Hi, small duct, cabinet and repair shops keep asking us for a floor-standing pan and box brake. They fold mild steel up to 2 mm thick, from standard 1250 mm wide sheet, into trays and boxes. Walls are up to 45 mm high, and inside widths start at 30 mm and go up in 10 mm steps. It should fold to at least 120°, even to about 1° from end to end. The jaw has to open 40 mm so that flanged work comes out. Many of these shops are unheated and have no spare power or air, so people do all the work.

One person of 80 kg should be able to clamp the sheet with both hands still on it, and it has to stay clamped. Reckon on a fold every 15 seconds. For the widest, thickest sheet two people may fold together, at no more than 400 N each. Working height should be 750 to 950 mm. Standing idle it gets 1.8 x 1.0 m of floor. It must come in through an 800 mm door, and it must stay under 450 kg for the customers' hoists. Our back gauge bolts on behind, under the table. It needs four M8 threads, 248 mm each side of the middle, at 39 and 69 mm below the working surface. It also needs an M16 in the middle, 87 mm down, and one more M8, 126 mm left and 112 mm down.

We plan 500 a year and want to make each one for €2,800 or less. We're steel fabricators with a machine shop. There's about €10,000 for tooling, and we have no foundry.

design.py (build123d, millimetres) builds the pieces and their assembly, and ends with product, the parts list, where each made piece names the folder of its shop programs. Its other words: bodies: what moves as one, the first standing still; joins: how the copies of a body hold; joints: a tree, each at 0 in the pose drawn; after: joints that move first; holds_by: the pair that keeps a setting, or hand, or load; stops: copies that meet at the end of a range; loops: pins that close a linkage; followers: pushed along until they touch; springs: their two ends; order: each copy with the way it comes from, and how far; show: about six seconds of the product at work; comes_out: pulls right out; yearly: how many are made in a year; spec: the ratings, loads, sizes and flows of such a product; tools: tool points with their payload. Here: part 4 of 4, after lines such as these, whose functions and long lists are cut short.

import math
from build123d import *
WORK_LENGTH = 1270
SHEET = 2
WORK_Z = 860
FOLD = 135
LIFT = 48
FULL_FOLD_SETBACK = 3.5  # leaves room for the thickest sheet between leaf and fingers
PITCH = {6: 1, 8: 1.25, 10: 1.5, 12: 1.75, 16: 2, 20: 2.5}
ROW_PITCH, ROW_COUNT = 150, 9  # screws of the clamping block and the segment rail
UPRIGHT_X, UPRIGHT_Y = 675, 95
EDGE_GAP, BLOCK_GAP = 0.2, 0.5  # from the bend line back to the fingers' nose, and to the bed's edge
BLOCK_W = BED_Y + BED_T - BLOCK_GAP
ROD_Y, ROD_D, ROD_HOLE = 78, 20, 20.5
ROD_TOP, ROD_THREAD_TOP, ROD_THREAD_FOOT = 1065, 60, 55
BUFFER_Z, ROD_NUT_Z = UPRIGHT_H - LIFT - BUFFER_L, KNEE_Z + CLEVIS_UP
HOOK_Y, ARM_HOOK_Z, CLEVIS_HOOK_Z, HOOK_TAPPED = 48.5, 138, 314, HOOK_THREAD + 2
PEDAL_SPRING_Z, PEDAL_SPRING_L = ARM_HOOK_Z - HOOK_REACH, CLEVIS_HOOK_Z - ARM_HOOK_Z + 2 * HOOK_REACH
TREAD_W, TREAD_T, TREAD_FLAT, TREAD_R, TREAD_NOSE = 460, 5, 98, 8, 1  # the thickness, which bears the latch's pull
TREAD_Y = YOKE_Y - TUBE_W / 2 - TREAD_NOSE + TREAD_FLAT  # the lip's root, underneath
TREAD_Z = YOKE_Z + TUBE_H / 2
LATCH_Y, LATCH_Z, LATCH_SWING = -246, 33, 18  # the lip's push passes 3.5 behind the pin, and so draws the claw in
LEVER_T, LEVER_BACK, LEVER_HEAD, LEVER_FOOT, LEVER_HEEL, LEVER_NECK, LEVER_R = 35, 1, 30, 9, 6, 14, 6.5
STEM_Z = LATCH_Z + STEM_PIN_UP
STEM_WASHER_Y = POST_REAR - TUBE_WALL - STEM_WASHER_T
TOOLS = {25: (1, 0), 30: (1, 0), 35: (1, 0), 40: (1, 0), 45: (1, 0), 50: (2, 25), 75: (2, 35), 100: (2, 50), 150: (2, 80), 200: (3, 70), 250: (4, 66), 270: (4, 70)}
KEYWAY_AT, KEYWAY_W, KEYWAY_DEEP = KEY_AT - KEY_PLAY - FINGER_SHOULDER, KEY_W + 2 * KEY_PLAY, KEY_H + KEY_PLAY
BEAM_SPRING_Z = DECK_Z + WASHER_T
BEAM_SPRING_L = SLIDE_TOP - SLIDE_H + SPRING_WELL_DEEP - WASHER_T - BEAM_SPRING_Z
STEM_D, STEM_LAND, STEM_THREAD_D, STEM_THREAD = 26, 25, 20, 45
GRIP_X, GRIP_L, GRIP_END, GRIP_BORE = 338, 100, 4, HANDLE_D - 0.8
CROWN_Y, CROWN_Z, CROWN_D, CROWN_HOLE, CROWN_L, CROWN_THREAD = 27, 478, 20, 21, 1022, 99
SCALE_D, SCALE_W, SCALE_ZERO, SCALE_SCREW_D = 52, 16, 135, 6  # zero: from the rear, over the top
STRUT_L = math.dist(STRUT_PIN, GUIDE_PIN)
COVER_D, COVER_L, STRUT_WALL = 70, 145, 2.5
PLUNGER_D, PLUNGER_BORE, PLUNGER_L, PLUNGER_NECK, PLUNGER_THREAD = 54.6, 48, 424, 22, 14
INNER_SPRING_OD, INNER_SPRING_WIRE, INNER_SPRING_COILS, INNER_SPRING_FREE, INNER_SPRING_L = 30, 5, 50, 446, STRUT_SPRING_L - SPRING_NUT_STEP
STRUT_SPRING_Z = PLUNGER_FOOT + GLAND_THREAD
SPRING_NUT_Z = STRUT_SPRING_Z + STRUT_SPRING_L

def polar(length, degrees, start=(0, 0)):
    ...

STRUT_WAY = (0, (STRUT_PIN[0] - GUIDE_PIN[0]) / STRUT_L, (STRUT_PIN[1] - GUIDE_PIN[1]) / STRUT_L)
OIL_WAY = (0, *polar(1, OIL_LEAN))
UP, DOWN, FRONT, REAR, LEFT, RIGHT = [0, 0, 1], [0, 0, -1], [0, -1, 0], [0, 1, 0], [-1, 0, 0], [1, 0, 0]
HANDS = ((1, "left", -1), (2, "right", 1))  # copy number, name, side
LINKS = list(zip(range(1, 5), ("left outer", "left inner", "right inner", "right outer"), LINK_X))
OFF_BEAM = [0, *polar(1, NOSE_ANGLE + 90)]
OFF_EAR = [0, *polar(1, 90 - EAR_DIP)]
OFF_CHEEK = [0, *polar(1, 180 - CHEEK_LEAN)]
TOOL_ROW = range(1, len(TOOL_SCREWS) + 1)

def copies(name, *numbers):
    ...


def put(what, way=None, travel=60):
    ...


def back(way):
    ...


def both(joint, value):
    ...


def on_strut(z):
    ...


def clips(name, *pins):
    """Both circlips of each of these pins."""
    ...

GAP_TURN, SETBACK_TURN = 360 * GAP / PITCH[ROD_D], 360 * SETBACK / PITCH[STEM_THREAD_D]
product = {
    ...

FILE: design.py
    "followers": [
        {"joint": "clamp gap", "between": ["Knob washer-1", "Clamp knob-1"], "toward": 1},
        {"joint": "setback", "between": ["Setback washer-1", "Setback knob-1"], "toward": 1},
        {"joint": "latch washer", "between": ["Latch washer-1", "Latch post-1"], "toward": -1},
    ],
    "stops": [
        {"joint": "fold", "at": 0, "between": ["Segment rail-1", "Bed-1"]},
        {"joint": "fold", "at": FOLD, "between": ["Stop collar-1", "Stop screw-1"]},
        {"joint": "lift", "at": 0, "between": ["Finger 200-1", "Clamping block-1"]},
        {"joint": "lift", "at": LIFT, "between": ["Buffer-2", "Upright cap-2"]},
        {"joint": "latch", "at": 0, "between": ["Latch lever-1", "Latch post-1"]},
        {"joint": "latch", "at": LATCH_SWING, "between": ["Latch lever-1", "Latch post-1"]},
        {"joint": "clamp gap", "at": 0, "between": ["Finger 200-1", "Clamping block-1"]},
        {"joint": "setback", "at": 0, "between": ["Sleeve-1", "Crank-1"]},
        *[{"joint": f"{hand} setback knob", "at": SETBACK_TURN, "between": [f"Setback knob-{n}", f"Keeper washer-{n}"]} for n, hand, _ in HANDS],
    ],
    "springs": [
        *[{"copy": f"Beam spring-{n}", "from": ["frame", [s * UPRIGHT_X, ROD_Y, BEAM_SPRING_Z]], "to": ["beam", [s * UPRIGHT_X, ROD_Y, BEAM_SPRING_Z + BEAM_SPRING_L]]} for n, _, s in HANDS],
        *[{"copy": f"Pedal spring-{n}", "from": ["pedal", [s * UPRIGHT_X, HOOK_Y, PEDAL_SPRING_Z]], "to": ["rods", [s * UPRIGHT_X, HOOK_Y, PEDAL_SPRING_Z + PEDAL_SPRING_L]]}
          for n, _, s in HANDS],
        {"copy": "Latch spring-1", "from": ["latch washer", [0, STEM_WASHER_Y, STEM_Z]], "to": ["latch", [0, LATCH_Y + LEVER_BACK, STEM_Z]]},
        {"copy": "Strut spring-1", "from": ["strut top", on_strut(STRUT_SPRING_Z)], "to": ["strut foot", on_strut(SPRING_NUT_Z)]},
        {"copy": "Inner spring-1", "from": ["strut top", on_strut(STRUT_SPRING_Z)], "to": ["strut foot", on_strut(STRUT_SPRING_Z + INNER_SPRING_L)]},
    ],
    "tools": [{"on": "Clamping block-1", "at": [0, BLOCK_W / 2, WORK_Z], "payload_kg": 20}],  # a sheet of 1270 x 1000 x 2
    "order": [
        # The stand is welded in a jig.
        put(copies("Upright", 1, 2)),
        *[put(f"{name}-{n}", [way * s, 0, 0], 20) for name, way in (("Outer boss", 1), ("Inner boss", -1)) for n, _, s in HANDS],
        put(copies("Upright cap", 1, 2), UP),
        put("Bed-1", UP),
        *[put(name, [s, 0, 0]) for n, hand, s in HANDS for name in (f"{hand.title()} cheek-1", f"Hinge boss-{n}")],
        put("Stop lug-1", RIGHT),
        put("Base tube-1", FRONT, 120),
        put("Base tube-2", FRONT, 120),
        put("Base plate-1", FRONT, 200),
        put("Latch post-1", UP),
        put(copies("Foot lug", 1, 2), REAR),
        *[put([f"Hinge bush-{n}", f"Grease nipple-{n}"], [s, 0, 0]) for n, _, s in HANDS],
        put(copies("Ball oiler", 1, 2), OIL_WAY, 20),
        put(["Outer bush-1", "Leg bush-2"], LEFT, 20),
        put(["Leg bush-1", "Outer bush-2"], RIGHT, 20),
        *[step for n, hand, s in HANDS for step in (
            {"group": f"{hand} foot", "steps": [put(f"Foot tube-{n}"), put(f"Foot tongue-{n}", FRONT), put(f"Foot cap-{n}", REAR), put(f"Anchor tab-{n}", [-s, 0, 0])]},
            put(f"@{hand} foot", REAR, 80),
            put(copies("Foot screw", 2 * n - 1, 2 * n), [s, 0, 0]))],
        {"group": "pedal", "steps": [
            put("Yoke middle-1"),
            *[put(f"{name}-{n}", [s, 0, 0]) for name in ("Yoke tube", "Pedal arm") for n, _, s in HANDS],
            put(copies("Arm bush", 1, 2, 3, 4), RIGHT, 30),
            put(copies("Lever pin", 3, 4), RIGHT),
            *[step for n, place, _ in LINKS for step in (
                {"group": f"{place} link", "steps": [put(f"Toggle link-{n}"), put(f"Link bush-{n}", RIGHT, 20)]},
                put(f"@{place} link", LEFT if n % 2 else RIGHT, 30))],
            put(copies("Clevis", 1, 2), UP),
            put(copies("Lever pin", 1, 2), RIGHT),
            *clips("Lever circlip", 1, 2, 3, 4),
            *[step for n, hand, _ in HANDS for step in (
                {"group": f"{hand} rod", "steps": [put(f"Pull rod-{n}"), put(f"Rod nut-{n}", DOWN)]},
                put(f"@{hand} rod", UP))],
            *[put(copies(name, 1, 2), UP, ROD_TOP - ROD_NUT_Z) for name in ("Buffer spacer", "Buffer washer", "Buffer")],
            put(copies("Hook screw", 1, 2, 3, 4), FRONT, 20),
            put(copies("Pedal spring", 1, 2), FRONT, 30)]},
        put("@pedal", DOWN, ROD_TOP + 10),
        put("Leg pin-1", LEFT, 90),
        put(["Leg pin-2", "Guide pin-1"], RIGHT, 90),
        *clips("Leg circlip", 1, 2),
        put("Guide circlip-1", LEFT, 8),
        put("Pin oiler-1", RIGHT, 20),
        put(copies("Pin oiler", 2, 4), LEFT, 20),
        put("Tread-1", UP),
        {"group": "latch", "steps": [put("Latch lever-1"), put("Latch plate-1", UP), put("Latch spring-1", REAR), put("Latch washer-1", REAR)]},
        put("@latch", UP),
        put("Latch pin-1", RIGHT),
        *clips("Latch circlip", 1),
        put("Latch stem-1", REAR),
        put("Clamping block-1", UP),
        put(copies("Block screw", *range(1, ROW_COUNT + 1)), UP),
        # The leaf
        {"group": "leaf", "steps": [
            put("Leaf plate-1"),
            put("Leaf flange-1", REAR),
            *[put(f"Sleeve-{n}", [s, 0, 0]) for n, _, s in HANDS],
            put(["Left post-1", "Right post-1"], DOWN),
            put(copies("Handle", 1, 2), DOWN),
            put("Crown rod-1", RIGHT, CROWN_L + 100),
            *[put(f"{name}-{n}", [s, 0, 0], 27) for name in ("Crown washer", "Crown nut") for n, _, s in HANDS],
            *[put(f"Grip-{n}", [-s, 0, 0], GRIP_L) for n, _, s in HANDS],
            {"group": "rail", "steps": [put("Segment rail-1"), put(copies("T-nut", *TOOL_ROW), RIGHT, WORK_LENGTH)]},
            put("@rail", REAR),
            put(copies("Rail screw", *range(1, ROW_COUNT + 1)), REAR),
            *[put([f"Segment {w}-1" for w in list(TOOLS)[first::2]], FRONT) for first in (0, 1)],
            put(copies("Tool screw", *TOOL_ROW), FRONT),
            put(copies("Crank", 1, 2), UP, 330),
            put(copies("Setback washer", 1, 2), DOWN, 80),
            *[step for n, hand, _ in HANDS for step in (
                {"group": f"{hand} setback knob", "steps": [put(f"Setback knob-{n}"), put(f"O-ring-{n}", UP, 15)]},
                put(f"@{hand} setback knob", DOWN, 80))],
            *[put(copies(name, 1, 2), DOWN) for name in ("Keeper washer", "Keeper screw")],
            put(copies("Lock bolt", 1, 2), FRONT)]},
        put("@leaf", FRONT, 120),
        put(copies("Thrust washer", 1, 2), FRONT),
        {"group": "disc", "steps": [put("Crank disc-1"), put(["Left journal-1", "Disc pin-1"], RIGHT, 70)]},
        put("@disc", LEFT, 110),
        put("Right journal-1", RIGHT, 110),
        put(copies("Crank pin", 1, 2), FRONT),
        {"group": "strut foot", "steps": [put("Strut tube-1"), put("Strut plug-1", back(STRUT_WAY), 70), put("Anchor pin-1", RIGHT), put("Mouth bush-1", STRUT_WAY)]},
        {"group": "strut head", "steps": [put("Strut head-1"), put("Strut eye-1", STRUT_WAY), put("Strut cover-1", back(STRUT_WAY)), put("Eye bush-1", LEFT)]},
        {"group": "tension rod", "steps": [put("Tension rod-1"), put("Spring nut-1", STRUT_WAY), put("Jam nut-1", STRUT_WAY)]},
        {"group": "strut", "steps": [
            put("Slide tube-1"),
            put("Guide bush-1", back(STRUT_WAY)),
            put(["Strut spring-1", "Inner spring-1"], STRUT_WAY, PLUNGER_L),
            put("@tension rod", STRUT_WAY, STRUT_L),
            put("Preload nut-1", back(STRUT_WAY), 80),
            put("@strut foot", back(STRUT_WAY), PLUNGER_L),
            put("Tension nut-1", back(STRUT_WAY)),
            put("@strut head", STRUT_WAY, COVER_L + 10)]},
        put("Shim ring-1", LEFT),
        put("@strut", LEFT, 90),
        put(["Anchor circlip-1", "Pin oiler-3"], RIGHT, 8),
        put("Eye circlip-1", LEFT, 8),
        put(copies("Seat washer", 1, 2), UP, 380),
        put(copies("Beam spring", 1, 2), UP, 380),
        put(copies("Seat washer", 3, 4), UP, 180),
        {"group": "beam", "steps": [
            put("Beam plate-1"),
            put("Beam angle-1", back(OFF_BEAM)),
            *[put(f"Beam gusset-{n}", [s, 0, 0]) for n, _, s in HANDS],
            # The box's face, groove and lip are milled now, while the cutters can run off both ends.
            *[put(f"{name}-{n}", [s, 0, 0]) for name in ("Beam end", "Slide block") for n, _, s in HANDS],
            put(copies("Beam web", 1, 2), REAR),
            *[{"put": [f"Finger {w}-1" for w in list(TOOLS)[first::2]], "path": [[KEYWAY_DEEP * v for v in OFF_BEAM], [0, -60, 0]]} for first in (0, 1)],
            put(copies("Finger clamp", *TOOL_ROW), back(OFF_BEAM)),
            put(copies("Finger screw", *TOOL_ROW), OFF_BEAM),
            put("Warning plate-1", OFF_BEAM),
            put(copies("Warning screw", 1, 2), OFF_BEAM)]},
        put("@beam", UP, 250),
        *[put(copies(*what), UP) for what in (("Disc spring", 1, 2), ("Disc spring", 3, 4), ("Knob washer", 1, 2), ("Clamp knob", 1, 2))],
        # The angle stop
        put("Scale ring-1", RIGHT),
        put("Scale screw-1", [0, *polar(1, SCALE_ZERO - 90)], 20),
        put("Pointer-1", OFF_CHEEK),
        put("Pointer screw-1", OFF_CHEEK),
        put("Stop collar-1", RIGHT),
        put("Collar circlip-1", RIGHT, 8),
        put("Collar screw-1", OFF_EAR),
        {"group": "stop screw", "steps": [put("Stop screw-1"), put("Stop nut-1", OFF_EAR)]},
        put("@stop screw", back(OFF_EAR)),
    ],
    "show": [
        {"move": {**both("lock bolt", 180), **both("clamp knob", 360 * SHEET / PITCH[ROD_D])}, "seconds": 0.4},
        {"move": {**both("setback knob", 360 * FULL_FOLD_SETBACK / PITCH[STEM_THREAD_D]), "angle stop": FOLD}, "seconds": 0.5},
        {"move": {**both("lock bolt", 0), "latch": LATCH_SWING}, "seconds": 0.3},
        {"move": {"lift": LIFT}, "seconds": 0.9},
        {"move": {"lift": 0}, "seconds": 0.9},
        {"move": {"latch": 0}, "seconds": 0.3},
        {"move": {"fold": FOLD}, "seconds": 1.7},
        {"move": {"fold": 0}, "seconds": 1.3},
    ],
    "spec": {
        "size": [1620, 930, 1090],
        "work": [{"drive": "pedal", "by": "foot", "out": "lift", "travel": LIFT, "newtons": 29000},
                 {"drive": "fold", "by": "arm", "out": "fold", "travel": FOLD, "newtons": 320000}],  # a full sheet takes two people
        "loads": [{"on": "Tread-1", "newtons": 800, "way": DOWN, "at": [0, TREAD_Y - TREAD_FLAT / 2, TREAD_Z + TREAD_T]},
                  {"on": "Beam plate-1", "newtons": 29000, "way": UP, "at": [0, EDGE_GAP, WORK_Z]},  # a full sheet prises at the fingers
                  {"joint": "fold", "newton_metres": 320}],  # the plastic moment of 1270 x 2 mild steel
        "grams": 385000,
        "mates": [["Segment rail-1", "T-slot 12"]],
    },
}
